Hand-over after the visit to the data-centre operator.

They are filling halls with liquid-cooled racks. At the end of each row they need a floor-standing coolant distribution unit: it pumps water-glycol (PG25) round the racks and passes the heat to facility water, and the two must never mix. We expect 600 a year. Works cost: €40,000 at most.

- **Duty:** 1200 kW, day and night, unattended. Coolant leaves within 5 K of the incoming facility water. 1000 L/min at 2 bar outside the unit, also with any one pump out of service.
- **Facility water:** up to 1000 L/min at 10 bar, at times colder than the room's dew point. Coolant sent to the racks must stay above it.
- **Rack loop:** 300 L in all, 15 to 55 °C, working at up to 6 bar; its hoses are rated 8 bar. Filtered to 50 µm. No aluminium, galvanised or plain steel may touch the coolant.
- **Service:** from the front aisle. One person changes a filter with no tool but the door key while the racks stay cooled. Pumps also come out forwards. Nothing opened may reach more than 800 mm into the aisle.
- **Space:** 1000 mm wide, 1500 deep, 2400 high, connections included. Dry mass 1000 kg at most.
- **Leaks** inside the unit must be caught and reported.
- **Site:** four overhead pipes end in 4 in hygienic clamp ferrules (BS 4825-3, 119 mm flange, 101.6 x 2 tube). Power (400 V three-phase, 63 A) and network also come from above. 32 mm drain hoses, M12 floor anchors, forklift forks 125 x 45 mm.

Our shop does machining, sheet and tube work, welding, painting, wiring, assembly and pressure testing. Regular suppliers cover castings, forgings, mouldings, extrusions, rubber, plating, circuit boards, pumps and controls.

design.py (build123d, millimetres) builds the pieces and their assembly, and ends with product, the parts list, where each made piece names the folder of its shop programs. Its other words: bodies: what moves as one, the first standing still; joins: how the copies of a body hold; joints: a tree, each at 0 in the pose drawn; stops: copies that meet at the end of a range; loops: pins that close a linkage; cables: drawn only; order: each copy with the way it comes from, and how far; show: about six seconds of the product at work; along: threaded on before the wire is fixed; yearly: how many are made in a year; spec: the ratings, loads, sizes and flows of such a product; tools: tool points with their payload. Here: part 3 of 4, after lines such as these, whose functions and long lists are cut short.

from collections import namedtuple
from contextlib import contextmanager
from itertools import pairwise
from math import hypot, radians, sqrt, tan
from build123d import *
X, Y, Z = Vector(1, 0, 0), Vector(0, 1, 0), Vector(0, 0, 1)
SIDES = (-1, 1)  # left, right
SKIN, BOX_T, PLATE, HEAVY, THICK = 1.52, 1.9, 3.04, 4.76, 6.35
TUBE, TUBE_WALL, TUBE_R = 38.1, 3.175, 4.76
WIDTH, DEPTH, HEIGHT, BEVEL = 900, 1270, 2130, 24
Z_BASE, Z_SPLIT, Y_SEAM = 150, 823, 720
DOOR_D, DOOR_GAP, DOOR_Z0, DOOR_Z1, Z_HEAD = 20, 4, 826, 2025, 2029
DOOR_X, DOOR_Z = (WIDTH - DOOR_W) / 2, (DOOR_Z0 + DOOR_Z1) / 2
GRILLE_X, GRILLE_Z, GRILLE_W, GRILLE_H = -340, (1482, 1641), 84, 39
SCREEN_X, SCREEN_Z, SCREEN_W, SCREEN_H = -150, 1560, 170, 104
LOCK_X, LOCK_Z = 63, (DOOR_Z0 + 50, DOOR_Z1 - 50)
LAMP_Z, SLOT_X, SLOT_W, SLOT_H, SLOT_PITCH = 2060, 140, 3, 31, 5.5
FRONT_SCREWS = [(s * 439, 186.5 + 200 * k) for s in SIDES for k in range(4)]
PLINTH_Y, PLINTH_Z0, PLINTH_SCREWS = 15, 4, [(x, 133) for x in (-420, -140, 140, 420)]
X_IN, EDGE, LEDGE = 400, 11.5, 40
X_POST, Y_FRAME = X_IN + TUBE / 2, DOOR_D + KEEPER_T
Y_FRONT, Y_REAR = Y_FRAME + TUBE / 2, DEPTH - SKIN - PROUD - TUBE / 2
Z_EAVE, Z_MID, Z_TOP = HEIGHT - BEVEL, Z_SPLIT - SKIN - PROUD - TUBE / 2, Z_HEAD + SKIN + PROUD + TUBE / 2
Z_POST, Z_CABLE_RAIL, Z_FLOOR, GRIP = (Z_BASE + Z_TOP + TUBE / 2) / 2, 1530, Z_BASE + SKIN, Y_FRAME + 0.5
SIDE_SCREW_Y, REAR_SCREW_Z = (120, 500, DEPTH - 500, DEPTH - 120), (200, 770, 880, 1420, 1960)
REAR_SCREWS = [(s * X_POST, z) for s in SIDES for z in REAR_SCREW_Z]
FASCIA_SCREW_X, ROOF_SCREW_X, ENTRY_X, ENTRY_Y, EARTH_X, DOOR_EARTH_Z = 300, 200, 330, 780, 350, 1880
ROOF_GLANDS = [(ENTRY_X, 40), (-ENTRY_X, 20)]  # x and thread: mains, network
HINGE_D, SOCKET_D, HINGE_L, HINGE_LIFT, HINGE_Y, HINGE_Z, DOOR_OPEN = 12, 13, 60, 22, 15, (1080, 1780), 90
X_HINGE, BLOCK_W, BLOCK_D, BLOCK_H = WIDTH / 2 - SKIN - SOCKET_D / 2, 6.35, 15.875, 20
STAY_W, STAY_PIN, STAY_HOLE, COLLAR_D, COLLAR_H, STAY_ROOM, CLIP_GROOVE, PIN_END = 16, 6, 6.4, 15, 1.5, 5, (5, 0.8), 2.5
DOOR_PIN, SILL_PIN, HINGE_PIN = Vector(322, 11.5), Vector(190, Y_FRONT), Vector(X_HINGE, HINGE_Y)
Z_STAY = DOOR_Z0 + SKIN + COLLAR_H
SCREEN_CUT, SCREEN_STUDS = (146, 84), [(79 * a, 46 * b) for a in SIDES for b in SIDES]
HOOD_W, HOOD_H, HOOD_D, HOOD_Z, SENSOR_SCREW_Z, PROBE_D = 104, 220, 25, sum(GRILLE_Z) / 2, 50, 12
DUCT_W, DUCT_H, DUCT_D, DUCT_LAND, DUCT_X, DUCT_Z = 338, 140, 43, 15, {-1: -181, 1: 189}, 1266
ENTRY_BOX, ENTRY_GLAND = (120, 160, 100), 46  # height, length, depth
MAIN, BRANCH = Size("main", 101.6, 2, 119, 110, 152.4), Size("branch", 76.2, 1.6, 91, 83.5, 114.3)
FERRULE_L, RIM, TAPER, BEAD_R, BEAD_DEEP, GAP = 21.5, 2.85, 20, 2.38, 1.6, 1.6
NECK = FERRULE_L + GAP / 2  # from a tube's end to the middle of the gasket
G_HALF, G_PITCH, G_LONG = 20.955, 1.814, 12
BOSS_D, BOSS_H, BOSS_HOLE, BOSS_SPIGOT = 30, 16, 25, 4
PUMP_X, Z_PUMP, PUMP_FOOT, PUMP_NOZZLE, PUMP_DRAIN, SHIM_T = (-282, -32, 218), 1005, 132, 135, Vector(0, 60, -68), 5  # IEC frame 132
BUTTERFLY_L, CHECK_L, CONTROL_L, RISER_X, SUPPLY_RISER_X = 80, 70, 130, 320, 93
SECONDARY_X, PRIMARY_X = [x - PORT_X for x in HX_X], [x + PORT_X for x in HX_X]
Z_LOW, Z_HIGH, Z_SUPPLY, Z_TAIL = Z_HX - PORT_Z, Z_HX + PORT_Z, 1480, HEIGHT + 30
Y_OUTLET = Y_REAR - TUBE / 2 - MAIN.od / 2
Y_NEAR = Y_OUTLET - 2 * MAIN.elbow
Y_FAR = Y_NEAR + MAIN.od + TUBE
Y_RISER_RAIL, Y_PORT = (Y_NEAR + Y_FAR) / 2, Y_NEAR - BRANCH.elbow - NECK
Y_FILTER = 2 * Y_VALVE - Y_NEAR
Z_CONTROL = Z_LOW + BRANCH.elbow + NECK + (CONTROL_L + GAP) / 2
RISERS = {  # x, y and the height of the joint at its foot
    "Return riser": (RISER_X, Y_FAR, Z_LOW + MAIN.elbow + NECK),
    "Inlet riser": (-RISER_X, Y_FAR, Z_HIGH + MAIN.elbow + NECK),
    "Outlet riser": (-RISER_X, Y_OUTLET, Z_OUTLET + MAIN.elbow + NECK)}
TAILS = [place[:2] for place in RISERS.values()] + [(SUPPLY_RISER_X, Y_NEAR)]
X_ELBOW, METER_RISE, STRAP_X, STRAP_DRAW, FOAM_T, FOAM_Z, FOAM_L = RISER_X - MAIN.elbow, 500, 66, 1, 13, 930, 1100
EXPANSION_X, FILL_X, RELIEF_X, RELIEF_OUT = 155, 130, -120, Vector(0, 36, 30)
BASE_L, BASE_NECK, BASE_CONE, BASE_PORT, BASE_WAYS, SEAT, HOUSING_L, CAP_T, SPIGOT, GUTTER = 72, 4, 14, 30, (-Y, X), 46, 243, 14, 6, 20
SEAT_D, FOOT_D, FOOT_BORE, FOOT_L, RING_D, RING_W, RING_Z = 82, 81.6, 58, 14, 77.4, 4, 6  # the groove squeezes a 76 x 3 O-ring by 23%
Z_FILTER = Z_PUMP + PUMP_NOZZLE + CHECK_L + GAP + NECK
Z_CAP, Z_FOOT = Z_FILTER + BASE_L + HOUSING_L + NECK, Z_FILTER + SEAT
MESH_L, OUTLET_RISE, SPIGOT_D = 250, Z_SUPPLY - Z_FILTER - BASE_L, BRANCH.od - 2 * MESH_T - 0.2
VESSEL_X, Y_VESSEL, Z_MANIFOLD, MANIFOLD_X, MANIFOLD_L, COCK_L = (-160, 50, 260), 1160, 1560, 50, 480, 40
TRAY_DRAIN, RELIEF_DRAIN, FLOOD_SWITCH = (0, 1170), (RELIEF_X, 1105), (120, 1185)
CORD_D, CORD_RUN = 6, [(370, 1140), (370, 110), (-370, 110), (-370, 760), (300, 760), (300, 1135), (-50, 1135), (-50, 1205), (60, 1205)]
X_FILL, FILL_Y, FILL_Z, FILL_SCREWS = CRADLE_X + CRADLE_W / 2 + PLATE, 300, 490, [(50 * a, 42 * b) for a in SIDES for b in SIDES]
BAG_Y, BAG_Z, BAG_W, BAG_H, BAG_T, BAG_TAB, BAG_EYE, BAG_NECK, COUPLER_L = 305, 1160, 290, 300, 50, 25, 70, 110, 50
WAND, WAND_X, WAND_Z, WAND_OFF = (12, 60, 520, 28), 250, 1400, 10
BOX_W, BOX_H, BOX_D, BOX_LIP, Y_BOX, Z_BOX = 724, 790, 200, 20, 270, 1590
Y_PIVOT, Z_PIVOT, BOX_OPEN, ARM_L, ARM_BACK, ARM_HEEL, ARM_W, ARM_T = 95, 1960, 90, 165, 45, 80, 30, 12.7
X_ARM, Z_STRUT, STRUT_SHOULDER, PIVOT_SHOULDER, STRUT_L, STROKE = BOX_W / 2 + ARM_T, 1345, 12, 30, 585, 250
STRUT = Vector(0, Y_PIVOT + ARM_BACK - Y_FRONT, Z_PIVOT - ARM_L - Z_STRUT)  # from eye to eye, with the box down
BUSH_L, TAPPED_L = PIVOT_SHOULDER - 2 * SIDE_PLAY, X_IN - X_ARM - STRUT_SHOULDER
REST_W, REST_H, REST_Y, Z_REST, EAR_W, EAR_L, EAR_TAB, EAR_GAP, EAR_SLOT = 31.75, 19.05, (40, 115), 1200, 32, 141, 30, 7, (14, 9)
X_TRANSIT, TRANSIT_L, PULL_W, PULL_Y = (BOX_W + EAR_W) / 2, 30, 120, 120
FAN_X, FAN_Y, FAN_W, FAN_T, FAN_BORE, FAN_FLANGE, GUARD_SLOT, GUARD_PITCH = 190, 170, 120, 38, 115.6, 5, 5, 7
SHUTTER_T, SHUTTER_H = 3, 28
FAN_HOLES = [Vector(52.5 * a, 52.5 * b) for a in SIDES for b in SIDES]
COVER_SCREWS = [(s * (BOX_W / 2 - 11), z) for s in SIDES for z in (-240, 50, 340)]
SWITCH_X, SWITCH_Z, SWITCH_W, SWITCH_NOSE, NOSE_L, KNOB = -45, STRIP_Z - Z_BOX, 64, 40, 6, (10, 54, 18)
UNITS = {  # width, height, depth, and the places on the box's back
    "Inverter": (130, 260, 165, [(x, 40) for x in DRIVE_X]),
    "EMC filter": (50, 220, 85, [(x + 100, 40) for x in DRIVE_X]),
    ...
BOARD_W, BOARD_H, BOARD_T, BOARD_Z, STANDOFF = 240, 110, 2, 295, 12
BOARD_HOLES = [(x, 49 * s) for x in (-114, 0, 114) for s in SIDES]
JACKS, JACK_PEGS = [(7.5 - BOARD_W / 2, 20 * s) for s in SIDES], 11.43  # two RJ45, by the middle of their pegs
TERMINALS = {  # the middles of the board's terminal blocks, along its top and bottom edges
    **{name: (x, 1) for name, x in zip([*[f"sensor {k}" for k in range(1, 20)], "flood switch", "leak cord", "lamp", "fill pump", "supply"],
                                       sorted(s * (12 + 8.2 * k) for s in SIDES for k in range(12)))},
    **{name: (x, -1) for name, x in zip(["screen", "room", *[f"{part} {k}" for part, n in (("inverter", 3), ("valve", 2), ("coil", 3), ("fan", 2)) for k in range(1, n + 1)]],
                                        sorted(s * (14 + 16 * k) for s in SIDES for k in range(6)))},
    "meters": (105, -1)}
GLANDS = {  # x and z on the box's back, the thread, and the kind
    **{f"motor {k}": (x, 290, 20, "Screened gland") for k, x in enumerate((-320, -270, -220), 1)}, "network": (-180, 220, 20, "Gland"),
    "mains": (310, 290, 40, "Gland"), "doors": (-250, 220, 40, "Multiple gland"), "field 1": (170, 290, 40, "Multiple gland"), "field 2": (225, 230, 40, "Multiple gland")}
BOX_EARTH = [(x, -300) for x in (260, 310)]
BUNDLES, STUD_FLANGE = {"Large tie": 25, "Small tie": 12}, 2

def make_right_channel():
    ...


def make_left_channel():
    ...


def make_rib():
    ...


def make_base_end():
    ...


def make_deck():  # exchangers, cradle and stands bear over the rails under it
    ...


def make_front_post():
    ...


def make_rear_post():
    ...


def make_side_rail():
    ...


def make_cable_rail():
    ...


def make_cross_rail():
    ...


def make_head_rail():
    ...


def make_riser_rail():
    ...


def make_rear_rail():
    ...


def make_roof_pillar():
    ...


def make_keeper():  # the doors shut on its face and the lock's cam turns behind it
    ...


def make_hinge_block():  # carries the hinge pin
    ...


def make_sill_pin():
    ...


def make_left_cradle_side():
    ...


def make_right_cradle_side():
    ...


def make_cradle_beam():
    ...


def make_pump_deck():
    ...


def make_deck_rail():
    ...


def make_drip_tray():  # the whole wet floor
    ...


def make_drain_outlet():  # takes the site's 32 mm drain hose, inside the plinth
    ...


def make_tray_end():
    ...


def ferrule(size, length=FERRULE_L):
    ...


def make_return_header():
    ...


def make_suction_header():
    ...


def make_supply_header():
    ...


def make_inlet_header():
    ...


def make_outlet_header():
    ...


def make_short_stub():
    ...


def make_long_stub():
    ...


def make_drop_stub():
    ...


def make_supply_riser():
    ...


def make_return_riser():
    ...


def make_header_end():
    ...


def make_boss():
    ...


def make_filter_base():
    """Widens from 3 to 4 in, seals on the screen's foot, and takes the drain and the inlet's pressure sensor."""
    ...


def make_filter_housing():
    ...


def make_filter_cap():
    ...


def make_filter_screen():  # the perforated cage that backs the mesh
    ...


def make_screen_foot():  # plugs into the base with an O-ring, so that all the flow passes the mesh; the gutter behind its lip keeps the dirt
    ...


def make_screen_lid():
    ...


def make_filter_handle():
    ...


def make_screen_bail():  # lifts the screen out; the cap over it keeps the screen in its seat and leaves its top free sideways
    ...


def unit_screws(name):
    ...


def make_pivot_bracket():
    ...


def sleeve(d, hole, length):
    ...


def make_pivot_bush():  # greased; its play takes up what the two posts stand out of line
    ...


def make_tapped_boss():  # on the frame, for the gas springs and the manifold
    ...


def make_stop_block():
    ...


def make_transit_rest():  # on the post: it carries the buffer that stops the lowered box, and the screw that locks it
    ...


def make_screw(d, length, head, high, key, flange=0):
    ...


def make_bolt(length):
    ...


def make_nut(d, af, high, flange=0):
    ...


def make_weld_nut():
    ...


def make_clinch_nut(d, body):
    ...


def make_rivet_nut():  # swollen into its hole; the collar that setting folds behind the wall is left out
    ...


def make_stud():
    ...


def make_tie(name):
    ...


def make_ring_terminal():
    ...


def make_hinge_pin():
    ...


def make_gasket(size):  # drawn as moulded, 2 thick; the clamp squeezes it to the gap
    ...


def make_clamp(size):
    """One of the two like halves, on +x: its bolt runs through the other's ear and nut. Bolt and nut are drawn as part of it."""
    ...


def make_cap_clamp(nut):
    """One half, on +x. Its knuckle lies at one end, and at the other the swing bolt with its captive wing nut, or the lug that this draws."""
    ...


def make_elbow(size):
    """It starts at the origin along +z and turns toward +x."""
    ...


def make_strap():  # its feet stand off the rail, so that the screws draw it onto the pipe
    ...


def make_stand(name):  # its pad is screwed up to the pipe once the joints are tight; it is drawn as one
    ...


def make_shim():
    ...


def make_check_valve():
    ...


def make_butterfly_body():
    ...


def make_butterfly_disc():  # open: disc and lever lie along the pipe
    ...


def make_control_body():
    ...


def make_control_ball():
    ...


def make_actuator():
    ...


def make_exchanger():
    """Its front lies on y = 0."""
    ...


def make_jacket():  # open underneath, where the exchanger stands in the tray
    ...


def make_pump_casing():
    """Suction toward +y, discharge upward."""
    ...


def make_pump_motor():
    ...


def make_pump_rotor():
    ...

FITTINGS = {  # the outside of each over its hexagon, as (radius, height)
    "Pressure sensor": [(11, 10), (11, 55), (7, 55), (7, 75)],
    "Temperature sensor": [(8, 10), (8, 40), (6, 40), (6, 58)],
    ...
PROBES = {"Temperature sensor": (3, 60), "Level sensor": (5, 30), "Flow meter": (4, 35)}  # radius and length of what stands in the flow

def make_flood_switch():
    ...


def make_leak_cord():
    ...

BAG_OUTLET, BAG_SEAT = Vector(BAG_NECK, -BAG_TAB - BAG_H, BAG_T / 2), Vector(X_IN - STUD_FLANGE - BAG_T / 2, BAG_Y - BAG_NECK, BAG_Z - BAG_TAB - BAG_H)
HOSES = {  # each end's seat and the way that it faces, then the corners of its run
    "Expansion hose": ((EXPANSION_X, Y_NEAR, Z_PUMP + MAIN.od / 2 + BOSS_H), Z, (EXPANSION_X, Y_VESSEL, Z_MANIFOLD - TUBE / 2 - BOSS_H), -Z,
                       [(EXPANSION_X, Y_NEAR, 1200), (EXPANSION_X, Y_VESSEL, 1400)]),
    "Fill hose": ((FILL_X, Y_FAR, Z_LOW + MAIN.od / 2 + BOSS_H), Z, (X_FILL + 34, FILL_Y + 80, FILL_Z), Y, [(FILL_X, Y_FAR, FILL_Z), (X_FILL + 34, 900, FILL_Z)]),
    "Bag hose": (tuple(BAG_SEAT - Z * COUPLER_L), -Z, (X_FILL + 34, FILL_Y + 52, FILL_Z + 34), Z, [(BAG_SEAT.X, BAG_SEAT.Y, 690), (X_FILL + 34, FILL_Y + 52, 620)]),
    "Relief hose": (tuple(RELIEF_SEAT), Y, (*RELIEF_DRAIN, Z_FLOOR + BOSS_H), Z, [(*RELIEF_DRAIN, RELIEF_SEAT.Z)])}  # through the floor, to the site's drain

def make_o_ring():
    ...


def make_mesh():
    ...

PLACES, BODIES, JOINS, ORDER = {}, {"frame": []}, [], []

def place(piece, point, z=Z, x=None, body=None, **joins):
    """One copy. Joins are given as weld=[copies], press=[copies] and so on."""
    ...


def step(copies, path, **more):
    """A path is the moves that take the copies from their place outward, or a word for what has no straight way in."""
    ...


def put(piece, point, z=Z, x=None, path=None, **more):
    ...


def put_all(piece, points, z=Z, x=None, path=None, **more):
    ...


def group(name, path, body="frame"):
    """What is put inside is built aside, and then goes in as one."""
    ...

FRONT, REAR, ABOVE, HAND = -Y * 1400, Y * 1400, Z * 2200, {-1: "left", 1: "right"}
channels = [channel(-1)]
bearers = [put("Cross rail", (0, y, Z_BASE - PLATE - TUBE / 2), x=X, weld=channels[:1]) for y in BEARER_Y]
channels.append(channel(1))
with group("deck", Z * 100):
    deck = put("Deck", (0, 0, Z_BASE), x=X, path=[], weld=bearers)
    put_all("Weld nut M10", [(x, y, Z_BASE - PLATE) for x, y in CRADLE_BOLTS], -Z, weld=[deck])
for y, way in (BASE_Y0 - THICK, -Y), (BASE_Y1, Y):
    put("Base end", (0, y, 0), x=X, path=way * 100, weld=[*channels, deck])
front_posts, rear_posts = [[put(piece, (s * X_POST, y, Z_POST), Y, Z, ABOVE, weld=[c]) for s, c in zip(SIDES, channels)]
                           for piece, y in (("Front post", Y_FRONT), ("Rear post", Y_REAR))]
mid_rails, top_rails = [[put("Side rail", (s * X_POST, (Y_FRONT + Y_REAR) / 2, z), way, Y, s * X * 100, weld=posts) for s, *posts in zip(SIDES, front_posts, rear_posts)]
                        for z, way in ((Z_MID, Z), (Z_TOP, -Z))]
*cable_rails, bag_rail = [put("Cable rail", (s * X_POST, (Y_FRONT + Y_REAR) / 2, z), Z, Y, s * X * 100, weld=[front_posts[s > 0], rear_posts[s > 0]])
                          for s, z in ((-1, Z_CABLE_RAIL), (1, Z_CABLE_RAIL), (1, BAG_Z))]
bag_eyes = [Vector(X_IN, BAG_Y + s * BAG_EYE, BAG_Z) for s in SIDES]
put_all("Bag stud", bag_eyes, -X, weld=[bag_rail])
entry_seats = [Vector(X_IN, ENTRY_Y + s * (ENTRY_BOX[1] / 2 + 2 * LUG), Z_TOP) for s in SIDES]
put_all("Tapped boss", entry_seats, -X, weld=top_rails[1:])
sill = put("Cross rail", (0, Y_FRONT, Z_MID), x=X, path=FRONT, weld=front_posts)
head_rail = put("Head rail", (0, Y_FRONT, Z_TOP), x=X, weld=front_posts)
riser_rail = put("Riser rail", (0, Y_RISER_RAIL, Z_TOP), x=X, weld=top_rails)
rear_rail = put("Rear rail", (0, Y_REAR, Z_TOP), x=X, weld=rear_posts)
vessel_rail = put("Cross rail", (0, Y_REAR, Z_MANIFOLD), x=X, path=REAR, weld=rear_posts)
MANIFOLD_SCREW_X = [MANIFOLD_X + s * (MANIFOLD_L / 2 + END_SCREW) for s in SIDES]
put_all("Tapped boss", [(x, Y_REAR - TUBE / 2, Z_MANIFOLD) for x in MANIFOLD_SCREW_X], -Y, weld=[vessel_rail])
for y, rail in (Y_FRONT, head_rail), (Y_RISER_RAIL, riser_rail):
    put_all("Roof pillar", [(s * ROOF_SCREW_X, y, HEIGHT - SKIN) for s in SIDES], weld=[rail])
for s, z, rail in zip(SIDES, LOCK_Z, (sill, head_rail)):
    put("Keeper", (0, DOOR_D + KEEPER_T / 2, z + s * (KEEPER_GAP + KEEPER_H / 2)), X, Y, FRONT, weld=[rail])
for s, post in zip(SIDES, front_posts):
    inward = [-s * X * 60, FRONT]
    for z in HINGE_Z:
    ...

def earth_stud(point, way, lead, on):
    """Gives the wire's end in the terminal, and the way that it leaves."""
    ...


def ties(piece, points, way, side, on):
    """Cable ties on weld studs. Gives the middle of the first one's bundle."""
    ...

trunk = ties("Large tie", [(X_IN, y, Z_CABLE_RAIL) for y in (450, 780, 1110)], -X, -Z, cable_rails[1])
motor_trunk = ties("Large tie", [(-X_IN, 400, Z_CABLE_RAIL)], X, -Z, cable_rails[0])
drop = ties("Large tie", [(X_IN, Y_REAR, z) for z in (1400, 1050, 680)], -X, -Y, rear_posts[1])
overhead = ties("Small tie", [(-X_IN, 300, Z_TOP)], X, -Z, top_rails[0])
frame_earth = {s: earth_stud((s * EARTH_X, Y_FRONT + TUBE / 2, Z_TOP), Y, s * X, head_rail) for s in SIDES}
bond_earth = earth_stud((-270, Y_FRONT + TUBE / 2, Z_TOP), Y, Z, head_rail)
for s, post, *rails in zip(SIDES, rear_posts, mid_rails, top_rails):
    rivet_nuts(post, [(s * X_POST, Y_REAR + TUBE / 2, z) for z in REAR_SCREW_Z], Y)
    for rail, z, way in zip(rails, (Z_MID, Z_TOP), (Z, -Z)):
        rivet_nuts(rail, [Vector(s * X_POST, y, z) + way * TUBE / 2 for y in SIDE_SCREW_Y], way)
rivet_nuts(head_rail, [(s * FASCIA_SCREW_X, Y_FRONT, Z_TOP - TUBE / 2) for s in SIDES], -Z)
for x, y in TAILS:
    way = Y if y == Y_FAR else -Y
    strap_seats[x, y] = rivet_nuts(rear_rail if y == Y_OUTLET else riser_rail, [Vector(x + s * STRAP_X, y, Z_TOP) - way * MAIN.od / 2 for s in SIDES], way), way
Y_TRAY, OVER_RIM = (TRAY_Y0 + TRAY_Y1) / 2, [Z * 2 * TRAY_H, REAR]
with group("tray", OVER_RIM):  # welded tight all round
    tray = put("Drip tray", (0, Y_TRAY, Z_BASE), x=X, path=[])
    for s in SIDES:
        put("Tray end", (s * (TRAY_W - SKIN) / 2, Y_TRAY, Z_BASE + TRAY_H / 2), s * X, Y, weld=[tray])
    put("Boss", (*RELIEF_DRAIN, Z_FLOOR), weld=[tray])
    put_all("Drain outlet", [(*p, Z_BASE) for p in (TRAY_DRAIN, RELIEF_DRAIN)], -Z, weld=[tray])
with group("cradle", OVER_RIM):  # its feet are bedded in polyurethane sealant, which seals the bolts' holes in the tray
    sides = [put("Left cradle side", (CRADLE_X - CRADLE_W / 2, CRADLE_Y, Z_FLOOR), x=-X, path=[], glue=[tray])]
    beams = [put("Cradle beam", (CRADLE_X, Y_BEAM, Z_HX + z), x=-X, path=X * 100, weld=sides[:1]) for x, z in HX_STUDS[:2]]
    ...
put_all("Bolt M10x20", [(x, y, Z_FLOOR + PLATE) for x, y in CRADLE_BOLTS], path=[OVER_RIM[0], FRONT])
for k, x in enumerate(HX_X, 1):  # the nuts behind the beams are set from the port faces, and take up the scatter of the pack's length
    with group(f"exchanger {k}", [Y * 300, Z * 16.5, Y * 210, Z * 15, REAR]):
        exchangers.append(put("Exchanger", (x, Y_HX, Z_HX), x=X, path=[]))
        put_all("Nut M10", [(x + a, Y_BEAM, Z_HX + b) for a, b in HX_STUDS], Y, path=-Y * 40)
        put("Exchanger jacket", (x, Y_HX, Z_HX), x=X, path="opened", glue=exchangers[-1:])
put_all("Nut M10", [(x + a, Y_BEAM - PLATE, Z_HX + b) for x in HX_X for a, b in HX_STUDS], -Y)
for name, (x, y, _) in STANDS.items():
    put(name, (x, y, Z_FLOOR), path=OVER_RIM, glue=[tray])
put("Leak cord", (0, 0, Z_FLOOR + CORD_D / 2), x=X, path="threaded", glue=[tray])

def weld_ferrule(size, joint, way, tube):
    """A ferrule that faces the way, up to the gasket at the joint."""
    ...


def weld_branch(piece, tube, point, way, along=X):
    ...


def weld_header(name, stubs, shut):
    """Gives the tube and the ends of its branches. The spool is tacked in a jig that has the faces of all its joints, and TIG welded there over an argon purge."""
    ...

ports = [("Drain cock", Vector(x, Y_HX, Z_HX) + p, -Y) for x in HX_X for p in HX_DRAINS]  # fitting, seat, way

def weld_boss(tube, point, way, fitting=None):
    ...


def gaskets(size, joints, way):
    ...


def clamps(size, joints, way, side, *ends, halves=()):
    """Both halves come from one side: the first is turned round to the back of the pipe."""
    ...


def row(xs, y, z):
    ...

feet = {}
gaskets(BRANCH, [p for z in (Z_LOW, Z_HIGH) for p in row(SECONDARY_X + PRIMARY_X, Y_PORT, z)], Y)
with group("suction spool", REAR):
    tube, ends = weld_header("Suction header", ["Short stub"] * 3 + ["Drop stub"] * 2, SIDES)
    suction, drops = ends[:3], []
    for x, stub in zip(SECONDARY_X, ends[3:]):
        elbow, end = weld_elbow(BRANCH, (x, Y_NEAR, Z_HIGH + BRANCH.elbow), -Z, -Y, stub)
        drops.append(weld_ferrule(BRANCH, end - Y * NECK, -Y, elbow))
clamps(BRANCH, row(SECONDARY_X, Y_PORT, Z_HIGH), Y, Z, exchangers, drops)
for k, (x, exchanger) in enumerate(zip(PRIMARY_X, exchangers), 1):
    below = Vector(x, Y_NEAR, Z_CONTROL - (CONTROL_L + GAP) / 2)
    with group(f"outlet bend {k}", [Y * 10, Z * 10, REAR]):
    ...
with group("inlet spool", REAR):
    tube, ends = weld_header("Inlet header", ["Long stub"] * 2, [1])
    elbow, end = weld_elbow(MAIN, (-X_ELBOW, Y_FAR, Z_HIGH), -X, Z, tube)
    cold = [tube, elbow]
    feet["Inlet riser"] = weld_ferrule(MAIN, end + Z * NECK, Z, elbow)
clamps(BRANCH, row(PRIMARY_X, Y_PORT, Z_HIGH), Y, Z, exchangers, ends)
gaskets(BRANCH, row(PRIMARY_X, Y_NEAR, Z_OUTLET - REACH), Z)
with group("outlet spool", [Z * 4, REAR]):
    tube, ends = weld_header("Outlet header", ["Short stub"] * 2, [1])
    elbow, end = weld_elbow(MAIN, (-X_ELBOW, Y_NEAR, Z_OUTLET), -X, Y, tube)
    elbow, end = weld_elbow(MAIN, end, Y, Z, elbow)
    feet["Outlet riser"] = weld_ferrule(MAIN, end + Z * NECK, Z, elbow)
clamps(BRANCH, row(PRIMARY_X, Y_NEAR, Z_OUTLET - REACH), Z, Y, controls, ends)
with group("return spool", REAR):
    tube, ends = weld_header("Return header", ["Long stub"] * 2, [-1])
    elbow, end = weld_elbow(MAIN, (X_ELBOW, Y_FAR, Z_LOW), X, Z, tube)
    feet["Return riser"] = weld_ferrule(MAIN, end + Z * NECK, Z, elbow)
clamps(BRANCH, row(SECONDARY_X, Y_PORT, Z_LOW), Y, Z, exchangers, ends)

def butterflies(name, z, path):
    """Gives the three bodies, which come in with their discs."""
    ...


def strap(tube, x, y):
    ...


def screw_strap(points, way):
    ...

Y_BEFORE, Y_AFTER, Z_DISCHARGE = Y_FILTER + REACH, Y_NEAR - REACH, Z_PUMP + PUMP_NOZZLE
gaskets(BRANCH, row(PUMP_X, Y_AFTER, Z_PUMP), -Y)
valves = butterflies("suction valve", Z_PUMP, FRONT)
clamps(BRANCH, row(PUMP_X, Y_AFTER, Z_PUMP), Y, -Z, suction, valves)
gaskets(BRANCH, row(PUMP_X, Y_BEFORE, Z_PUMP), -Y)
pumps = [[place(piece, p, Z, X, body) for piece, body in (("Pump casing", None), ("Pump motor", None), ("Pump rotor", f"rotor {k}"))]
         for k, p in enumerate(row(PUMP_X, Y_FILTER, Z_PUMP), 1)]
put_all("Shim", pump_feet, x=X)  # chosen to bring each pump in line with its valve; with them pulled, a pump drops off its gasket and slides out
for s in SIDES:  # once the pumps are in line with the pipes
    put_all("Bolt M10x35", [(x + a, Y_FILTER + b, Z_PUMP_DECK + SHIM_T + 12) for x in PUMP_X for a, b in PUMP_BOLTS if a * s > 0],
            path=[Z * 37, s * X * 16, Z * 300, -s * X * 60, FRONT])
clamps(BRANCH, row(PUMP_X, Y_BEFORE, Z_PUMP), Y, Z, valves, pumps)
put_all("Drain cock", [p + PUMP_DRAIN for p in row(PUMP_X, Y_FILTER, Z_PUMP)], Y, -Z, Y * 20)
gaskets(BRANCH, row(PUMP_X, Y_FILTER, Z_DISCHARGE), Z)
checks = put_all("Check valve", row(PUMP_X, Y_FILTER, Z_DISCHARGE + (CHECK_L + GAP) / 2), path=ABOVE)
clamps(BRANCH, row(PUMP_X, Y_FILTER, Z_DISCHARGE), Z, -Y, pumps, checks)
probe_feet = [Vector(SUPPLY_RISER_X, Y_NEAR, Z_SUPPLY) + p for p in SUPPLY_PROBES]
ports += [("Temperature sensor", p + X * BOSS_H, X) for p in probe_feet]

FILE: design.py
with group("supply spool", [-Y * 80, ABOVE]):
    tube, ends = weld_header("Supply header", ["Short stub"] * 3, SIDES)
    tube = put("Supply riser", (SUPPLY_RISER_X, Y_NEAR, Z_SUPPLY), x=X, weld=[tube])
    put_all("Boss", probe_feet, X, weld=[tube])
    weld_boss(tube, (SUPPLY_RISER_X, Y_NEAR - MAIN.od / 2, Z_SUPPLY + METER_RISE), -Y, "Flow meter")
    supply_port = weld_ferrule(MAIN, (SUPPLY_RISER_X, Y_NEAR, Z_TAIL), Z, tube)
screw_strap(*strap(tube, SUPPLY_RISER_X, Y_NEAR))
gaskets(BRANCH, row(PUMP_X, Y_AFTER, Z_SUPPLY), -Y)
valves = butterflies("supply valve", Z_SUPPLY, FRONT)
clamps(BRANCH, row(PUMP_X, Y_AFTER, Z_SUPPLY), Y, -Z, valves, ends)
gaskets(BRANCH, row(PUMP_X, Y_BEFORE, Z_SUPPLY), -Y)
gaskets(BRANCH, row(PUMP_X, Y_FILTER, Z_FILTER - NECK), Z)
filters, bases = [], []

for k, x in enumerate(PUMP_X, 1):
    with group(f"filter {k}", [(Z - Y) * 5, FRONT]):
        base = put("Filter base", (x, Y_FILTER, Z_FILTER), x=X, path=[])
        bases.append(base)
        tube = put("Filter housing", (x, Y_FILTER, Z_FILTER + BASE_L), x=X, weld=[base])
        filters.append((weld_ferrule(BRANCH, (x, Y_FILTER, Z_FILTER - NECK), -Z, base), weld_branch("Short stub", tube, (x, Y_FILTER, Z_SUPPLY), Y, Z),
                        weld_ferrule(MAIN, (x, Y_FILTER, Z_CAP), Z, tube)))
    ports += [(fitting, Vector(x, Y_FILTER, Z_FILTER + BASE_PORT) + way * MAIN.od / 2, way) for fitting, way in zip(("Drain cock", "Pressure sensor"), BASE_WAYS)]
inlets, outlets, mouths = zip(*filters)
clamps(BRANCH, row(PUMP_X, Y_FILTER, Z_FILTER - NECK), Z, -Y, checks, inlets)
clamps(BRANCH, row(PUMP_X, Y_BEFORE, Z_SUPPLY), Y, -Z, outlets, valves)
gaskets(MAIN, row(PUMP_X, Y_FILTER, Z_CAP), Z)
for k, (x, base, mouth) in enumerate(zip(PUMP_X, bases, mouths), 1):
    low, top = Vector(x, Y_FILTER, Z_FOOT + FOOT_L), Vector(x, Y_FILTER, Z_CAP + GAP / 2 + CAP_T)
    with group(f"screen {k}", [Z * (Z_CAP - Z_FOOT + 4), FRONT]):
        foot = put("Screen foot", low - Z * FOOT_L, path=[])
        mesh = put("Filter mesh", low + Z * SPIGOT, x=X, weld=[foot])
        lid = put("Screen lid", low + Z * (MESH_L - PLATE), weld=[mesh])
        put("Filter screen", low, x=X, path=Z * 300, weld=[foot, lid])
        put("Screen bail", low + Z * MESH_L, x=X, weld=[lid])
        put("O-ring", low + Z * (RING_Z - FOOT_L), path=-Z * 20, press=[foot, base])  # stretched 2% into its groove
    with group(f"cap {k}", [Z * 10, FRONT]):
        cap = put("Filter cap", top - Z * CAP_T, -Z, path=[])
        put("Filter handle", top, x=X, weld=[cap])
    clamps(MAIN, [(x, Y_FILTER, Z_CAP)], Z, -Y, [mouth], [cap], halves=("Cap clamp jaw", "Cap clamp"))
    ports.append(("Air vent", top, Z))

# Risers to the 4 in connections over the roof
for name, (x, y, z) in RISERS.items():
    gaskets(MAIN, [(x, y, z)], Z)
    with group(name.lower(), [Z * 5, Vector(3, 10) if y == Y_FAR else -Y * 10, ABOVE]):
        tube = put(name, (x, y, z), x=X, path=[])
        if name == "Outlet riser":  # five diameters past the bend
            weld_boss(tube, (x + MAIN.od / 2, y, z + METER_RISE), X, "Flow meter")
        foot = weld_ferrule(MAIN, (x, y, z), -Z, tube)
        weld_ferrule(MAIN, (x, y, Z_TAIL), Z, tube)
        fixings = strap(tube, x, y)
    clamps(MAIN, [(x, y, z)], Z, X, [feet[name]], [foot])
    screw_strap(*fixings)
    if name == "Inlet riser":
        cold.append(tube)
# Facility water may come in below the dew point; it leaves warmed above it. The foam is glued along its slits and ends
put("Header insulation", (0, Y_FAR, Z_HIGH), x=X, path="opened", glue=cold[:1])
put("Elbow insulation", (-X_ELBOW, Y_FAR, Z_HIGH), -X, Z, "opened", glue=cold[1:2])
put("Insulation", (*RISERS["Inlet riser"][:2], FOAM_Z), path="opened", glue=cold[2:])

# Expansion vessels, sensors, vents, drains and the fill set
with group("manifold", [-Y * 20, -Z * 80, REAR]):
    tube = put("Manifold", (MANIFOLD_X, Y_VESSEL, Z_MANIFOLD), x=X, path=[])
    for s in SIDES:
        put("Manifold end", (MANIFOLD_X + s * MANIFOLD_L / 2, Y_VESSEL, Z_MANIFOLD), s * Z, s * X, s * X * 100, weld=[tube])
    for x, way in [(x, Z) for x in VESSEL_X] + [(EXPANSION_X, -Z)]:
        weld_boss(tube, Vector(x, Y_VESSEL, Z_MANIFOLD) + way * TUBE / 2, way)
put_all("Screw M6x10", row(MANIFOLD_SCREW_X, Y_REAR - TUBE / 2 - TAPPED_L - PLATE, Z_MANIFOLD), -Y, path=-Y * 15)
put_all("Vessel cock", row(VESSEL_X, Y_VESSEL, Z_MANIFOLD + TUBE / 2 + BOSS_H), x=X)
put_all("Vessel", row(VESSEL_X, Y_VESSEL, Z_MANIFOLD + TUBE / 2 + BOSS_H + COCK_L), path=[Z * 15, REAR])
for fitting, seat, way in ports:
    put(fitting, seat, way, path=way * (8 + PROBES.get(fitting, (0, G_LONG))[1]))
put("Fill pump", (X_FILL, FILL_Y, FILL_Z), X, Y, X * 300)
put_all("Screw M5x10", [(X_FILL + 4, FILL_Y + a, FILL_Z + b) for a, b in FILL_SCREWS], X)
put("Make-up bag", (X_IN - STUD_FLANGE, BAG_Y, BAG_Z), -X, -Y, [-X * 15, FRONT])  # in sight behind the right door; it comes off by hand
put_all("Knurled nut M6", [p - X * (STUD_FLANGE + 2) for p in bag_eyes], -X)
put("Bag coupler", BAG_SEAT, -Z, path=[-Z * 80, FRONT])
put("Flood switch", (*FLOOD_SWITCH, Z_FLOOR), path=OVER_RIM, glue=[tray])
put("Entry box", (X_IN - TAPPED_L, ENTRY_Y, Z_TOP), -X, Z, [-X * 5, ABOVE])
put_all("Screw M6x10", [p - X * (TAPPED_L + 3) for p in entry_seats], -X)
for name, (seat, *_) in HOSES.items():
    put(name, seat, x=X, path="threaded")

# The electrical box is built on the bench and hung with its gas springs.
# They hold it down below 25 degrees and lift it above; 80 N on the handle moves it, and the right one's sleeve locks it raised
Y_BACK, Y_COVER, Z_FAN, struts = Y_BOX - BOX_T, Y_BOX - BOX_D - SKIN, Z_BOX + BOX_H / 2 - BOX_T, {}
unit_seats = [Vector(x, Y_BACK, Z_BOX + z) for name in UNITS for x, z in unit_screws(name)]
box_stops = put_all("Buffer", row([s * X_TRANSIT for s in SIDES], REST_Y[0], Z_REST + REST_H / 2), -Y)
with group("box", FRONT, "box"):
    box = put("Box", (0, Y_BOX, Z_BOX), x=X, path=[])
    put_all("Clinch nut M4", [p + Y * BOX_T for p in unit_seats], Y, press=[box])
    for s in SIDES:
        put_all("Clinch nut M4", [(x, Y_BOX - BOX_D + BOX_T, Z_BOX + z) for x, z in COVER_SCREWS if s * x > 0], Y, path=[Y * 10, -s * X * 30, FRONT], press=[box])
    posts = [Vector(x, Y_BOX, Z_BOX + BOARD_Z + z) for x, z in BOARD_HOLES]
    put_all("Board standoff", posts, -Y, path=Y * 40, press=[box])
    arms = [put("Box arm", (s * (X_ARM - ARM_T / 2), Y_PIVOT, Z_PIVOT), X, -Z, s * X * 100, weld=[box]) for s in SIDES]
    ears = [put("Transit ear", (s * X_TRANSIT, Y_PIVOT, Z_REST + REST_H + EAR_GAP), x=X, path=s * X * 100, weld=[box]) for s in SIDES]
    box_earth = [earth_stud((x, Y_BACK, Z_BOX + z), -Y, Z, box) for x, z in BOX_EARTH]
    put("Box handle", (0, PULL_Y, Z_BOX - BOX_H / 2), -Z, X)
    put_all("Screw M5x10", [(s * PULL_W / 2, PULL_Y, Z_BOX - BOX_H / 2 + BOX_T) for s in SIDES])
    # The fans draw 110 l/s of room air through the doors' ducts (one alone 60 l/s). It takes up the drives' 650 W at a rise of 5 K (9 K),
    # then passes the motors and leaves by the rear panel
    for s in SIDES:
        fan = Vector(s * FAN_X, FAN_Y, Z_FAN)
        step([place("Fan frame", fan, -Z, X), place("Fan rotor", fan, -Z, X, f"{HAND[s]} fan")], [-Z * 5, FRONT])
        put("Shutter", fan + Z * BOX_T, x=X)
        put_all("Screw M4x16", [fan + hole + Z * (BOX_T + SHUTTER_T) for hole in FAN_HOLES])
        for hole in FAN_HOLES:
            put("Nut M4", fan + hole - Z * FAN_FLANGE, -Z, path=[-Z * 8, hole / 3, -Z * 40, FRONT])
    for x, z, d, kind in GLANDS.values():
        put(f"{kind} M{d}", (x, Y_BOX, Z_BOX + z), Y, X)
        put("Earthing nut M20" if kind == "Screened gland" else f"Gland nut M{d}", (x, Y_BACK, Z_BOX + z), -Y, X)
    for name, (w, h, d, places) in UNITS.items():
        points = [Vector(x, Y_BACK, Z_BOX + z) for x, z in places]
        if name == "Disconnect":
            knobs = dict(zip(("mains knob", "knob 1", "knob 2", "knob 3"), points))
            for knob, point in knobs.items():
                step([place(name, point, -Y, Z), place("Disconnect knob", point - Y * (d + NOSE_L), -Y, X, knob)], FRONT)
        else:
            put_all(name, points, -Y, X, FRONT)
    put_all("Screw M4x8", [p - Y * 3 for p in unit_seats], -Y, path=FRONT)
    put("Controller board", (0, Y_BOX - STANDOFF, Z_BOX + BOARD_Z), -Y, X, FRONT)
    put_all("Screw M3x6", [p - Y * (STANDOFF + BOARD_T) for p in posts], -Y, path=FRONT)
    cover = put("Box cover", (0, Y_COVER, Z_BOX), x=X, path=FRONT)
    put("Duct seal", (0, Y_COVER, DUCT_Z), -Y, X, glue=[cover])
    put_all("Screw M4x8", [(x, Y_COVER, Z_BOX + z) for x, z in COVER_SCREWS], -Y)
for s, spring in zip(SIDES, ("Gas spring", "Locking spring")):
    put("Pivot screw", (s * X_ARM, Y_PIVOT, Z_PIVOT), s * X, body="box")
    low = struts[s] = Vector(s * (X_ARM + STRUT_SHOULDER / 2), Y_FRONT, Z_STRUT)
    put("Transit screw", (s * X_TRANSIT, Y_PIVOT, Z_REST), -Z, path=[-Z * (TRANSIT_L + 8), FRONT], body=f"{HAND[s]} transit screw")
    step([place(f"{spring} rod", low, X, STRUT.normalized(), f"{HAND[s]} rod"), place(f"{spring} tube", low + STRUT, X, -STRUT.normalized(), f"{HAND[s]} tube")], FRONT)
    put("Strut screw", low + X * s * STRUT_SHOULDER / 2, -s * X, path=[-s * X * 30, FRONT])
    put("Strut screw", low + STRUT - X * s * STRUT_SHOULDER / 2, s * X, body="box")

# Doors
doors, door_earth = {}, {}

for s in SIDES:
    with group(f"{HAND[s]} door", [Z * (HINGE_LIFT + 1), FRONT], f"{HAND[s]} door"):
        door = doors[s] = put(f"{HAND[s].title()} door", (s * DOOR_X, 0, DOOR_Z), x=X, path=[])
        for z in HINGE_Z:
            put("Hinge socket", (s * X_HINGE, HINGE_Y, z), path=REAR, weld=[door])
        put("Door pin", (s * DOOR_PIN.X, DOOR_PIN.Y, Z_STAY), weld=[door])
        put("Door duct", (DUCT_X[s], SKIN + DUCT_D, DUCT_Z), x=-X, path=REAR, weld=[door])  # tack welded
        door_earth[s] = earth_stud((s * EARTH_X, SKIN, DOOR_EARTH_Z), Y, s * X, door)
        if s < 0:
            seat = Vector(GRILLE_X, SKIN + HOOD_D, HOOD_Z)
            with group("sensor hood", REAR, "left door"):
                hood = put("Sensor hood", seat, x=-X, path=[], weld=[door])  # tack welded
                put_all("Clinch nut M4", [seat - Y * SKIN + Z * a * SENSOR_SCREW_Z for a in SIDES], -Y, press=[hood])
            down_door = ties("Small tie", [(-390, SKIN, 1740)], Y, -X, door)
            along_door = ties("Small tie", [(-240, SKIN, 1415)], Y, -Z, door)
            put("Room sensor", seat, Y, X)
            put_all("Screw M4x8", [seat + Y * 3 + Z * a * SENSOR_SCREW_Z for a in SIDES], Y)
            room_sensor = seat + Vector(18, 10, 40), Z * 100
            step([place(piece, (SCREEN_X, 0, SCREEN_Z), -Y, X) for piece in ("Touchscreen", "Display")], FRONT)
            put_all("Nut M4", [(SCREEN_X + a, SKIN, SCREEN_Z + b) for a, b in SCREEN_STUDS], Y)
        else:
            for z, lock in zip(LOCK_Z, ("bottom lock", "top lock")):
                step([place("Lock housing", (LOCK_X, 0, z), -Y, X), place("Lock spindle", (LOCK_X, 0, z), -Y, Z, lock)], FRONT)
                put("Lock nut", (LOCK_X, SKIN, z), Y)
            clips = put_all("Wand clip", [(WAND_X, SKIN, WAND_Z + z) for z in (80, 400)], Y, X, glue=[door])
            put("Fill wand", (WAND_X + WAND[1] / 2, SKIN + WAND_OFF, WAND_Z), x=X, path=REAR, clamp=clips)
stays, stay_ways = {}, {}
for s in SIDES:
    door_pin, sill_pin = [Vector(s * pin.X, pin.Y, Z_STAY) for pin in (DOOR_PIN, SILL_PIN)]
    stay_ways[s] = door_pin, sill_pin, (sill_pin - door_pin).normalized()
    from_side = [Z * 45, Y * 62, s * X * 600]
    stays[s] = put("Door stay", door_pin, Z, stay_ways[s][2], from_side, body=f"{HAND[s]} stay")
    for pin, body in (door_pin, f"{HAND[s]} door"), (sill_pin, "frame"):
        put("Washer M6", pin + Z * PLATE, path=from_side, body=body)
        put("E-clip", pin + Z * STAY_ROOM, Z, -Y, [Y * 15, *from_side], body=body)
for s, z, lock in zip(SIDES, LOCK_Z, ("bottom lock", "top lock")):
    from_side = [Y * 15, Z * (30 if s < 0 else -300), X * 318, Y * 33, X * 600]
    put("Lock cam", (LOCK_X, GRIP, z), Y, s * Z, from_side, body=lock)
    put("Screw M6x10", (LOCK_X, GRIP + 3, z), Y, path=from_side, body=lock)

# Panels and roof. The teeth under the screws' flanges cut through the coat and earth each of them; the top strips' seats are masked
for s in SIDES:
    out = s * X * 100
    with group(f"{HAND[s]} lower side", out):
        panel = put("Lower side", (s * WIDTH / 2, DEPTH / 2, (Z_BASE + Z_SPLIT) / 2), -s * Z, -Y, [])
        put_all("Clinch nut M4", [(x, 2 * SKIN, z) for x, z in FRONT_SCREWS if x * s > 0], Y, press=[panel])
    for piece, y0, y1 in ("Front side", Y_FRAME, Y_SEAM), ("Rear side", Y_SEAM, DEPTH - SKIN):
        put(piece, (s * WIDTH / 2, (y0 + y1) / 2, (Z_SPLIT + Z_HEAD) / 2), -s * Z, -Y, out)
    put("Top strip", (s * WIDTH / 2, DEPTH / 2, (Z_HEAD + Z_EAVE) / 2), Z, s * Y, out)
    for length, z, way, lift in (10, Z_BASE + SKIN, Z, 35), (20, Z_SPLIT + SKIN, Z, 22), (20, Z_HEAD - SKIN, -Z, 22):
        for y in SIDE_SCREW_Y:
            put(f"Screw M5x{length}", (s * X_POST, y, z), way, path=[way * lift, Y * (Y_OUTLET - y), -s * X * 25, REAR])
with group("fascia", FRONT):
    put("Fascia", (0, 0, (Z_HEAD + Z_EAVE) / 2), x=X, path=[])
    put("Status lamp", (0, 0, LAMP_Z), -Y)
    put("Lamp nut", (0, SKIN, LAMP_Z), Y)
put_all("Screw M5x20", row([s * FASCIA_SCREW_X for s in SIDES], Y_FRONT, Z_HEAD), -Z, path=[-Z * 22, Y * 300, ABOVE])
put("Front panel", (0, 0, (Z_BASE + Z_SPLIT - 2) / 2), x=X, path=FRONT)
put_all("Screw M4x8", [(x, 0, z) for x, z in FRONT_SCREWS], -Y)
put("Plinth cover", (0, PLINTH_Y, 0), x=X, path=FRONT)
put_all("Screw M6x10", [(x, PLINTH_Y, z) for x, z in PLINTH_SCREWS], -Y)
put("Lower rear panel", (0, DEPTH, (Z_BASE + Z_SPLIT - 2) / 2), x=-X, path=REAR)
put("Upper rear panel", (0, DEPTH, (Z_SPLIT + Z_EAVE) / 2), x=-X, path=REAR)
put_all("Screw M5x20", [(x, DEPTH, z) for x, z in REAR_SCREWS], Y)
with group("roof", ABOVE):
    put("Roof", (0, DEPTH / 2, HEIGHT), x=X, path=[])
    for x, d in ROOF_GLANDS:
        put(f"Gland M{d}", (x, ENTRY_Y, HEIGHT))
        put(f"Gland nut M{d}", (x, ENTRY_Y, HEIGHT - SKIN), -Z)
put_all("Screw M6x10", [(s * ROOF_SCREW_X, y, HEIGHT) for s in SIDES for y in (Y_FRONT, Y_RISER_RAIL)])

# A terminal is its point, and the lead with which the cable leaves it.
# Each cable holds all the cores of its circuit, and hangs in a loop between box and frame

CABLES, Y_WIRE, Y_LOOP, Z_OVER, Z_UNDER, EARTH_WIRE = [], Y_COVER + 16, Y_BOX + 100, Z_TOP + 37, Z_HEAD - 16, "#7fb000 plastic"
Y_MOTOR_LOOP = Y_BOX + 20


def cable(d, *runs, finish="black rubber", radius=4):
    """Each run is a body, then the corners that are tied to it."""
    corners = [(body, Vector(p)) for body, *points in runs for p in points]
    straights = [(p, q) for p, q in pairwise(corners) if (q[1] - p[1]).length > 1]
    through = []
    for k, ((first, a), (second, b)) in enumerate(straights):
        way, bend = (b - a).normalized(), min(radius * d, (b - a).length / 3)
        through += [[first, list(a + way * bend * (k > 0)), list(way)], [second, list(b - way * bend * (k < len(straights) - 1)), list(way)]]
    CABLES.append({"d": d, "finish": finish, "through": through})


def into(terminal):
    point, lead = terminal
    return point + lead, point


def in_box(start, end):
    """From one terminal along the inside of the cover to another."""
    a, b = into(start)[0], into(end)[0]
    return "box", start[0], a, (a.X, Y_WIRE, a.Z), (a.X, Y_WIRE, b.Z), (b.X, Y_WIRE, b.Z), *into(end)


def power(unit, k, edge):
    w, h, d, places = UNITS[unit]
    return Vector(places[k][0], Y_BACK - d / 2, Z_BOX + places[k][1] + edge * h / 2), Z * edge * 22


def control(unit, k):
    """The 24 V and bus terminals are on the front, away from the mains."""
    w, h, d, places = UNITS[unit]
    return Vector(places[k][0] + w / 4, Y_BACK - d, Z_BOX + places[k][1]), -Y * 10


def board(name):
    x, edge = TERMINALS[name]
    return Vector(x, Y_BOX - STANDOFF - BOARD_T - 3, Z_BOX + BOARD_Z + edge * (BOARD_H / 2 - 2)), Z * edge * 15


def gland(name):
    x, z, *_ = GLANDS[name]
    return Vector(x, Y_LOOP, Z_BOX + z), -Y * 130


def field_cable(name, tip, way, lane):
    """From the board along the cable rail, down the rear post or behind the filters, and across to a sensor or actuator."""
    lead, shift, through = tip + way * 35, (X * 2.1 * sqrt(lane)).rotate(Axis.Z, 137.5 * lane), gland(f"field {1 + lane % 2}")
    x, y, z = trunk.X + shift.X, (drop.Y if lead.Y > Y_AFTER and lead.Z < trunk.Z else Y_FILTER + 80) + shift.Y, trunk.Z + shift.Y
    cable(4, in_box(board(name), through), ("frame", (through[0].X, Y_LOOP, z), (x, Y_LOOP, z), (x, y, z), (x, y, lead.Z), (lead.X, y, lead.Z), lead, tip))


def switch(k, side):
    x, z = UNITS["Disconnect"][3][k]
    return Vector(x, Y_BACK - BOX_D / 2, Z_BOX + z + side * SWITCH_W / 2), Z * side * 22


# The site's cable ends in the entry box on the frame. A flexible cord (H07RN-F) hangs from there in a wide loop to the swinging box
mains_in, entry = (Vector(SWITCH_X + SWITCH_W / 2, Y_BACK - BOX_D / 2, Z_BOX + SWITCH_Z), X * 70), Vector(ENTRY_X, ENTRY_Y, Z_TOP)
cable(22, ("frame", (ENTRY_X, ENTRY_Y, HEIGHT + 50), entry + Z * ENTRY_BOX[0] / 2))
cable(22, in_box(mains_in, gland("mains")), ("frame", (ENTRY_X, Y_LOOP, Z_CAP + 50), (ENTRY_X, ENTRY_Y, Z_CAP + 50), entry - Z * (ENTRY_BOX[0] / 2 + ENTRY_GLAND)), radius=6)
cable(7, in_box((Vector(-BOARD_W / 2, Y_BOX - STANDOFF - BOARD_T - 7, Z_BOX + BOARD_Z + JACKS[0][1]), -X * 25), gland("network")),
      ("frame", (-ENTRY_X, Y_LOOP, Z_CAP + 50), (-ENTRY_X, ENTRY_Y, Z_CAP + 50), (-ENTRY_X, ENTRY_Y, Z_HEAD), (-ENTRY_X, ENTRY_Y, HEIGHT + 50)))
cable(5, in_box(mains_in, box_earth[0]), finish=EARTH_WIRE)
cable(5, in_box(box_earth[1], power("Earth bar", 0, 1)), finish=EARTH_WIRE)
for k, s in enumerate(SIDES):  # either 24 V supply carries the whole load
    cable(3, in_box(power("Earth bar", 0, 1), power("Power supply", k, -1)), finish=EARTH_WIRE)
    cable(7, in_box(switch(0, 1), power("Control fuse", k, -1)))
    cable(7, in_box(power("Control fuse", k, 1), power("Power supply", k, -1)))
    cable(6, in_box(power("Power supply", k, 1), board("supply")))
    cable(3, in_box(board(f"fan {k + 1}"), (Vector(s * FAN_X, FAN_Y - FAN_W / 2, Z_FAN - 3), -Y * 12)))
for k, x in enumerate(PUMP_X):
    for a, b in ((switch(0, 1), switch(k + 1, -1)), (switch(k + 1, 1), power("Fuse holder", k, 1)), (power("Fuse holder", k, -1), power("Contactor", k, -1)),
                 (power("Contactor", k, 1), power("EMC filter", k, -1)), (power("EMC filter", k, 1), power("Inverter", k, 1))):
        cable(10, in_box(a, b))
    tied, terminal = motor_trunk + (X * 7).rotate(Axis.Y, 120 * k), Vector(x, Y_FILTER - 250, Z_PUMP + 150)
    y, z = 440 + 13 * k, Z_PUMP + 220 + 13 * k  # down the left side and across, clear of the screens' way out
    cable(12, in_box(power("Inverter", k, -1), gland(f"motor {k + 1}")),  # it loops forward before its tie, with slack for the raised box
          ("frame", (tied.X, Y_MOTOR_LOOP, tied.Z), (tied.X, y, tied.Z), (tied.X, y, z), (x, y, z), (x, terminal.Y, z), terminal))
    cable(5, in_box(power("Earth bar", 0, 1), power("Inverter", k, -1)), finish=EARTH_WIRE)
    cable(4, in_box(board(f"inverter {k + 1}"), control("Inverter", k)))
    cable(4, in_box(board(f"coil {k + 1}"), control("Contactor", k)))
SENSORS = [port for port in ports if port[0].endswith(("sensor", "meter"))]
field = [(name, seat + way * FITTINGS[fitting][-1][1], way) for k, (fitting, seat, way) in enumerate(SENSORS, 1)
         for name in [f"sensor {k}"] + ["meters"] * (fitting == "Flow meter")]  # a flow meter's heater has a supply of its own
field += [(f"valve {k}", Vector(x - 107, Y_NEAR + 44, Z_CONTROL - 40), Y) for k, x in enumerate(PRIMARY_X, 1)]
field += [("flood switch", Vector(*FLOOD_SWITCH, Z_FLOOR + 42), Z), ("leak cord", Vector(*CORD_RUN[0], Z_FLOOR + CORD_D), Z)]
for lane, run in enumerate([*field, ("fill pump", Vector(X_FILL + 65, FILL_Y - 30, FILL_Z), X)]):
    field_cable(*run, lane)
to_left = "frame", (GLANDS["doors"][0], Y_LOOP, trunk.Z), (overhead.X, Y_LOOP, trunk.Z), (overhead.X, Y_LOOP, overhead.Z), overhead - Y * 60
to_door, over_head = (*to_left, (overhead.X, 150, Z_UNDER), (overhead.X, DOOR_D, Z_UNDER)), (*to_left, (overhead.X + 30, 150, Z_OVER))
cable(5, in_box(board("screen"), gland("doors")), to_door, ("left door", down_door + Z * 200, (down_door.X, down_door.Y, along_door.Z),
      (SCREEN_X, along_door.Y, along_door.Z), (SCREEN_X, along_door.Y, SCREEN_Z - SCREEN_CUT[1] / 2)))
cable(5, in_box(board("room"), gland("doors")), to_door, ("left door", down_door + Z * 200, down_door - Z * 30, *into(room_sensor)))
cable(3, in_box(board("lamp"), gland("doors")), (*over_head, (0, 150, Z_OVER), (0, 22, Z_OVER), (0, 22, LAMP_Z), (0, 16, LAMP_Z)))
cable(5, in_box(power("Earth bar", 0, 1), gland("doors")), (*over_head, (bond_earth[0].X, 150, Z_OVER), *into(bond_earth)), finish=EARTH_WIRE)
for s in SIDES:
    cable(4, ("frame", *into(frame_earth[s])[::-1], (s * (X_IN - 7), Y_FRONT + 24, Z_UNDER), (s * (X_IN - 7), DOOR_D, Z_UNDER)),
          (f"{HAND[s]} door", (s * X_POST, 10, DOOR_EARTH_Z), *into(door_earth[s])), finish=EARTH_WIRE)

if __name__ == "__main__":
    def copies(name, piece):
        return [place * piece for place in PLACES[name]]

    assembly = Compound(children=[
        *copies("Left channel", make_left_channel()),  # Left channel
        *copies("Rib", make_rib()),  # Rib
        *copies("Clinch nut M5", make_clinch_nut(5, 8.7)),  # Clinch nut M5
        *copies("Cross rail", make_cross_rail()),  # Cross rail
        *copies("Right channel", make_right_channel()),  # Right channel
        *copies("Deck", make_deck()),  # Deck
        *copies("Weld nut M10", make_weld_nut()),  # Weld nut M10
        *copies("Base end", make_base_end()),  # Base end
        *copies("Front post", make_front_post()),  # Front post
        *copies("Rear post", make_rear_post()),  # Rear post
        *copies("Side rail", make_side_rail()),  # Side rail
        *copies("Cable rail", make_cable_rail()),  # Cable rail
        *copies("Bag stud", make_stud()),  # Bag stud
        *copies("Head rail", make_head_rail()),  # Head rail
        *copies("Riser rail", make_riser_rail()),  # Riser rail
        *copies("Rear rail", make_rear_rail()),  # Rear rail
        *copies("Tapped boss", make_tapped_boss()),  # Tapped boss
        *copies("Roof pillar", make_roof_pillar()),  # Roof pillar
        *copies("Keeper", make_keeper()),  # Keeper
        *copies("Hinge block", make_hinge_block()),  # Hinge block
        *copies("Hinge pin", make_hinge_pin()),  # Hinge pin
        *copies("Sill pin", make_sill_pin()),  # Sill pin
        *copies("Pivot bracket", make_pivot_bracket()),  # Pivot bracket
        *copies("Pivot bush", make_pivot_bush()),  # Pivot bush
        *copies("Stop block", make_stop_block()),  # Stop block
        *copies("Transit rest", make_transit_rest()),  # Transit rest
        *copies("Tie stud", make_stud()),  # Tie stud
        *copies("Large tie", make_tie("Large tie")),  # Large tie
        *copies("Small tie", make_tie("Small tie")),  # Small tie
        *copies("Earth stud", make_stud()),  # Earth stud
        *copies("Ring terminal", make_ring_terminal()),  # Ring terminal
        *copies("Toothed washer", sleeve(11, 6.4, 0.7)),  # Toothed washer
        *copies("Nut M6", make_nut(6, 10, 5.2)),  # Nut M6
        *copies("Rivet nut M5", make_rivet_nut()),  # Rivet nut M5
        *copies("Left cradle side", make_left_cradle_side()),  # Left cradle side
        *copies("Cradle beam", make_cradle_beam()),  # Cradle beam
        *copies("Right cradle side", make_right_cradle_side()),  # Right cradle side
        *copies("Pump deck", make_pump_deck()),  # Pump deck
        *copies("Deck rail", make_deck_rail()),  # Deck rail
        *copies("Bolt M10x20", make_bolt(20)),  # Bolt M10x20
        *copies("Exchanger", make_exchanger()),  # Exchanger
        *copies("Nut M10", make_nut(10, 15, 10, 21.8)),  # Nut M10
        *copies("Drip tray", make_drip_tray()),  # Drip tray
        *copies("Tray end", make_tray_end()),  # Tray end
        *copies("Drain outlet", make_drain_outlet()),  # Drain outlet
        *copies("Exchanger jacket", make_jacket()),  # Exchanger jacket
        *copies("Low stand", make_stand("Low stand")),  # Low stand
        *copies("Tall stand", make_stand("Tall stand")),  # Tall stand
        *copies("Leak cord", make_leak_cord()),  # Leak cord
        *copies("Flood switch", make_flood_switch()),  # Flood switch
        *copies("Branch gasket", make_gasket(BRANCH)),  # Branch gasket
        *copies("Suction header", make_suction_header()),  # Suction header
        *copies("Short stub", make_short_stub()),  # Short stub
        *copies("Branch ferrule", ferrule(BRANCH)),  # Branch ferrule
        *copies("Drop stub", make_drop_stub()),  # Drop stub
        *copies("Header end", make_header_end()),  # Header end
        *copies("Boss", make_boss()),  # Boss
        *copies("Branch elbow", make_elbow(BRANCH)),  # Branch elbow
        *copies("Branch clamp", make_clamp(BRANCH)),  # Branch clamp
        *copies("Control valve", make_control_body()),  # Control valve
        *copies("Actuator", make_actuator()),  # Actuator
        *copies("Control ball", make_control_ball()),  # Control ball
        *copies("Inlet header", make_inlet_header()),  # Inlet header
        *copies("Long stub", make_long_stub()),  # Long stub
        *copies("Main elbow", make_elbow(MAIN)),  # Main elbow
        *copies("Main ferrule", ferrule(MAIN)),  # Main ferrule
        *copies("Outlet header", make_outlet_header()),  # Outlet header
        *copies("Return header", make_return_header()),  # Return header
        *copies("Butterfly valve", make_butterfly_body()),  # Butterfly valve
        *copies("Butterfly disc", make_butterfly_disc()),  # Butterfly disc
        *copies("Pump casing", make_pump_casing()),  # Pump casing
        *copies("Pump motor", make_pump_motor()),  # Pump motor
        *copies("Pump rotor", make_pump_rotor()),  # Pump rotor
        *copies("Shim", make_shim()),  # Shim
        *copies("Bolt M10x35", make_bolt(35)),  # Bolt M10x35
        *copies("Check valve", make_check_valve()),  # Check valve
        *copies("Supply header", make_supply_header()),  # Supply header
        *copies("Supply riser", make_supply_riser()),  # Supply riser
        *copies("Pipe strap", make_strap()),  # Pipe strap
        *copies("Screw M5x20", make_screw(5, 20, 9.5, 2.75, 3, 11.8)),  # Screw M5x20
        *copies("Filter base", make_filter_base()),  # Filter base
        *copies("Filter housing", make_filter_housing()),  # Filter housing
        *copies("Main gasket", make_gasket(MAIN)),  # Main gasket
        *copies("Filter cap", make_filter_cap()),  # Filter cap
        *copies("Filter screen", make_filter_screen()),  # Filter screen
        *copies("Screen foot", make_screen_foot()),  # Screen foot
        *copies("Filter mesh", make_mesh()),  # Filter mesh
        *copies("Screen lid", make_screen_lid()),  # Screen lid
        *copies("Screen bail", make_screen_bail()),  # Screen bail
        *copies("Filter handle", make_filter_handle()),  # Filter handle
        *copies("O-ring", make_o_ring()),  # O-ring
        *copies("Main clamp", make_clamp(MAIN)),  # Main clamp
        *copies("Cap clamp jaw", make_cap_clamp(nut=False)),  # Cap clamp jaw
        *copies("Cap clamp", make_cap_clamp(nut=True)),  # Cap clamp
        *copies("Return riser", make_return_riser()),  # Return riser
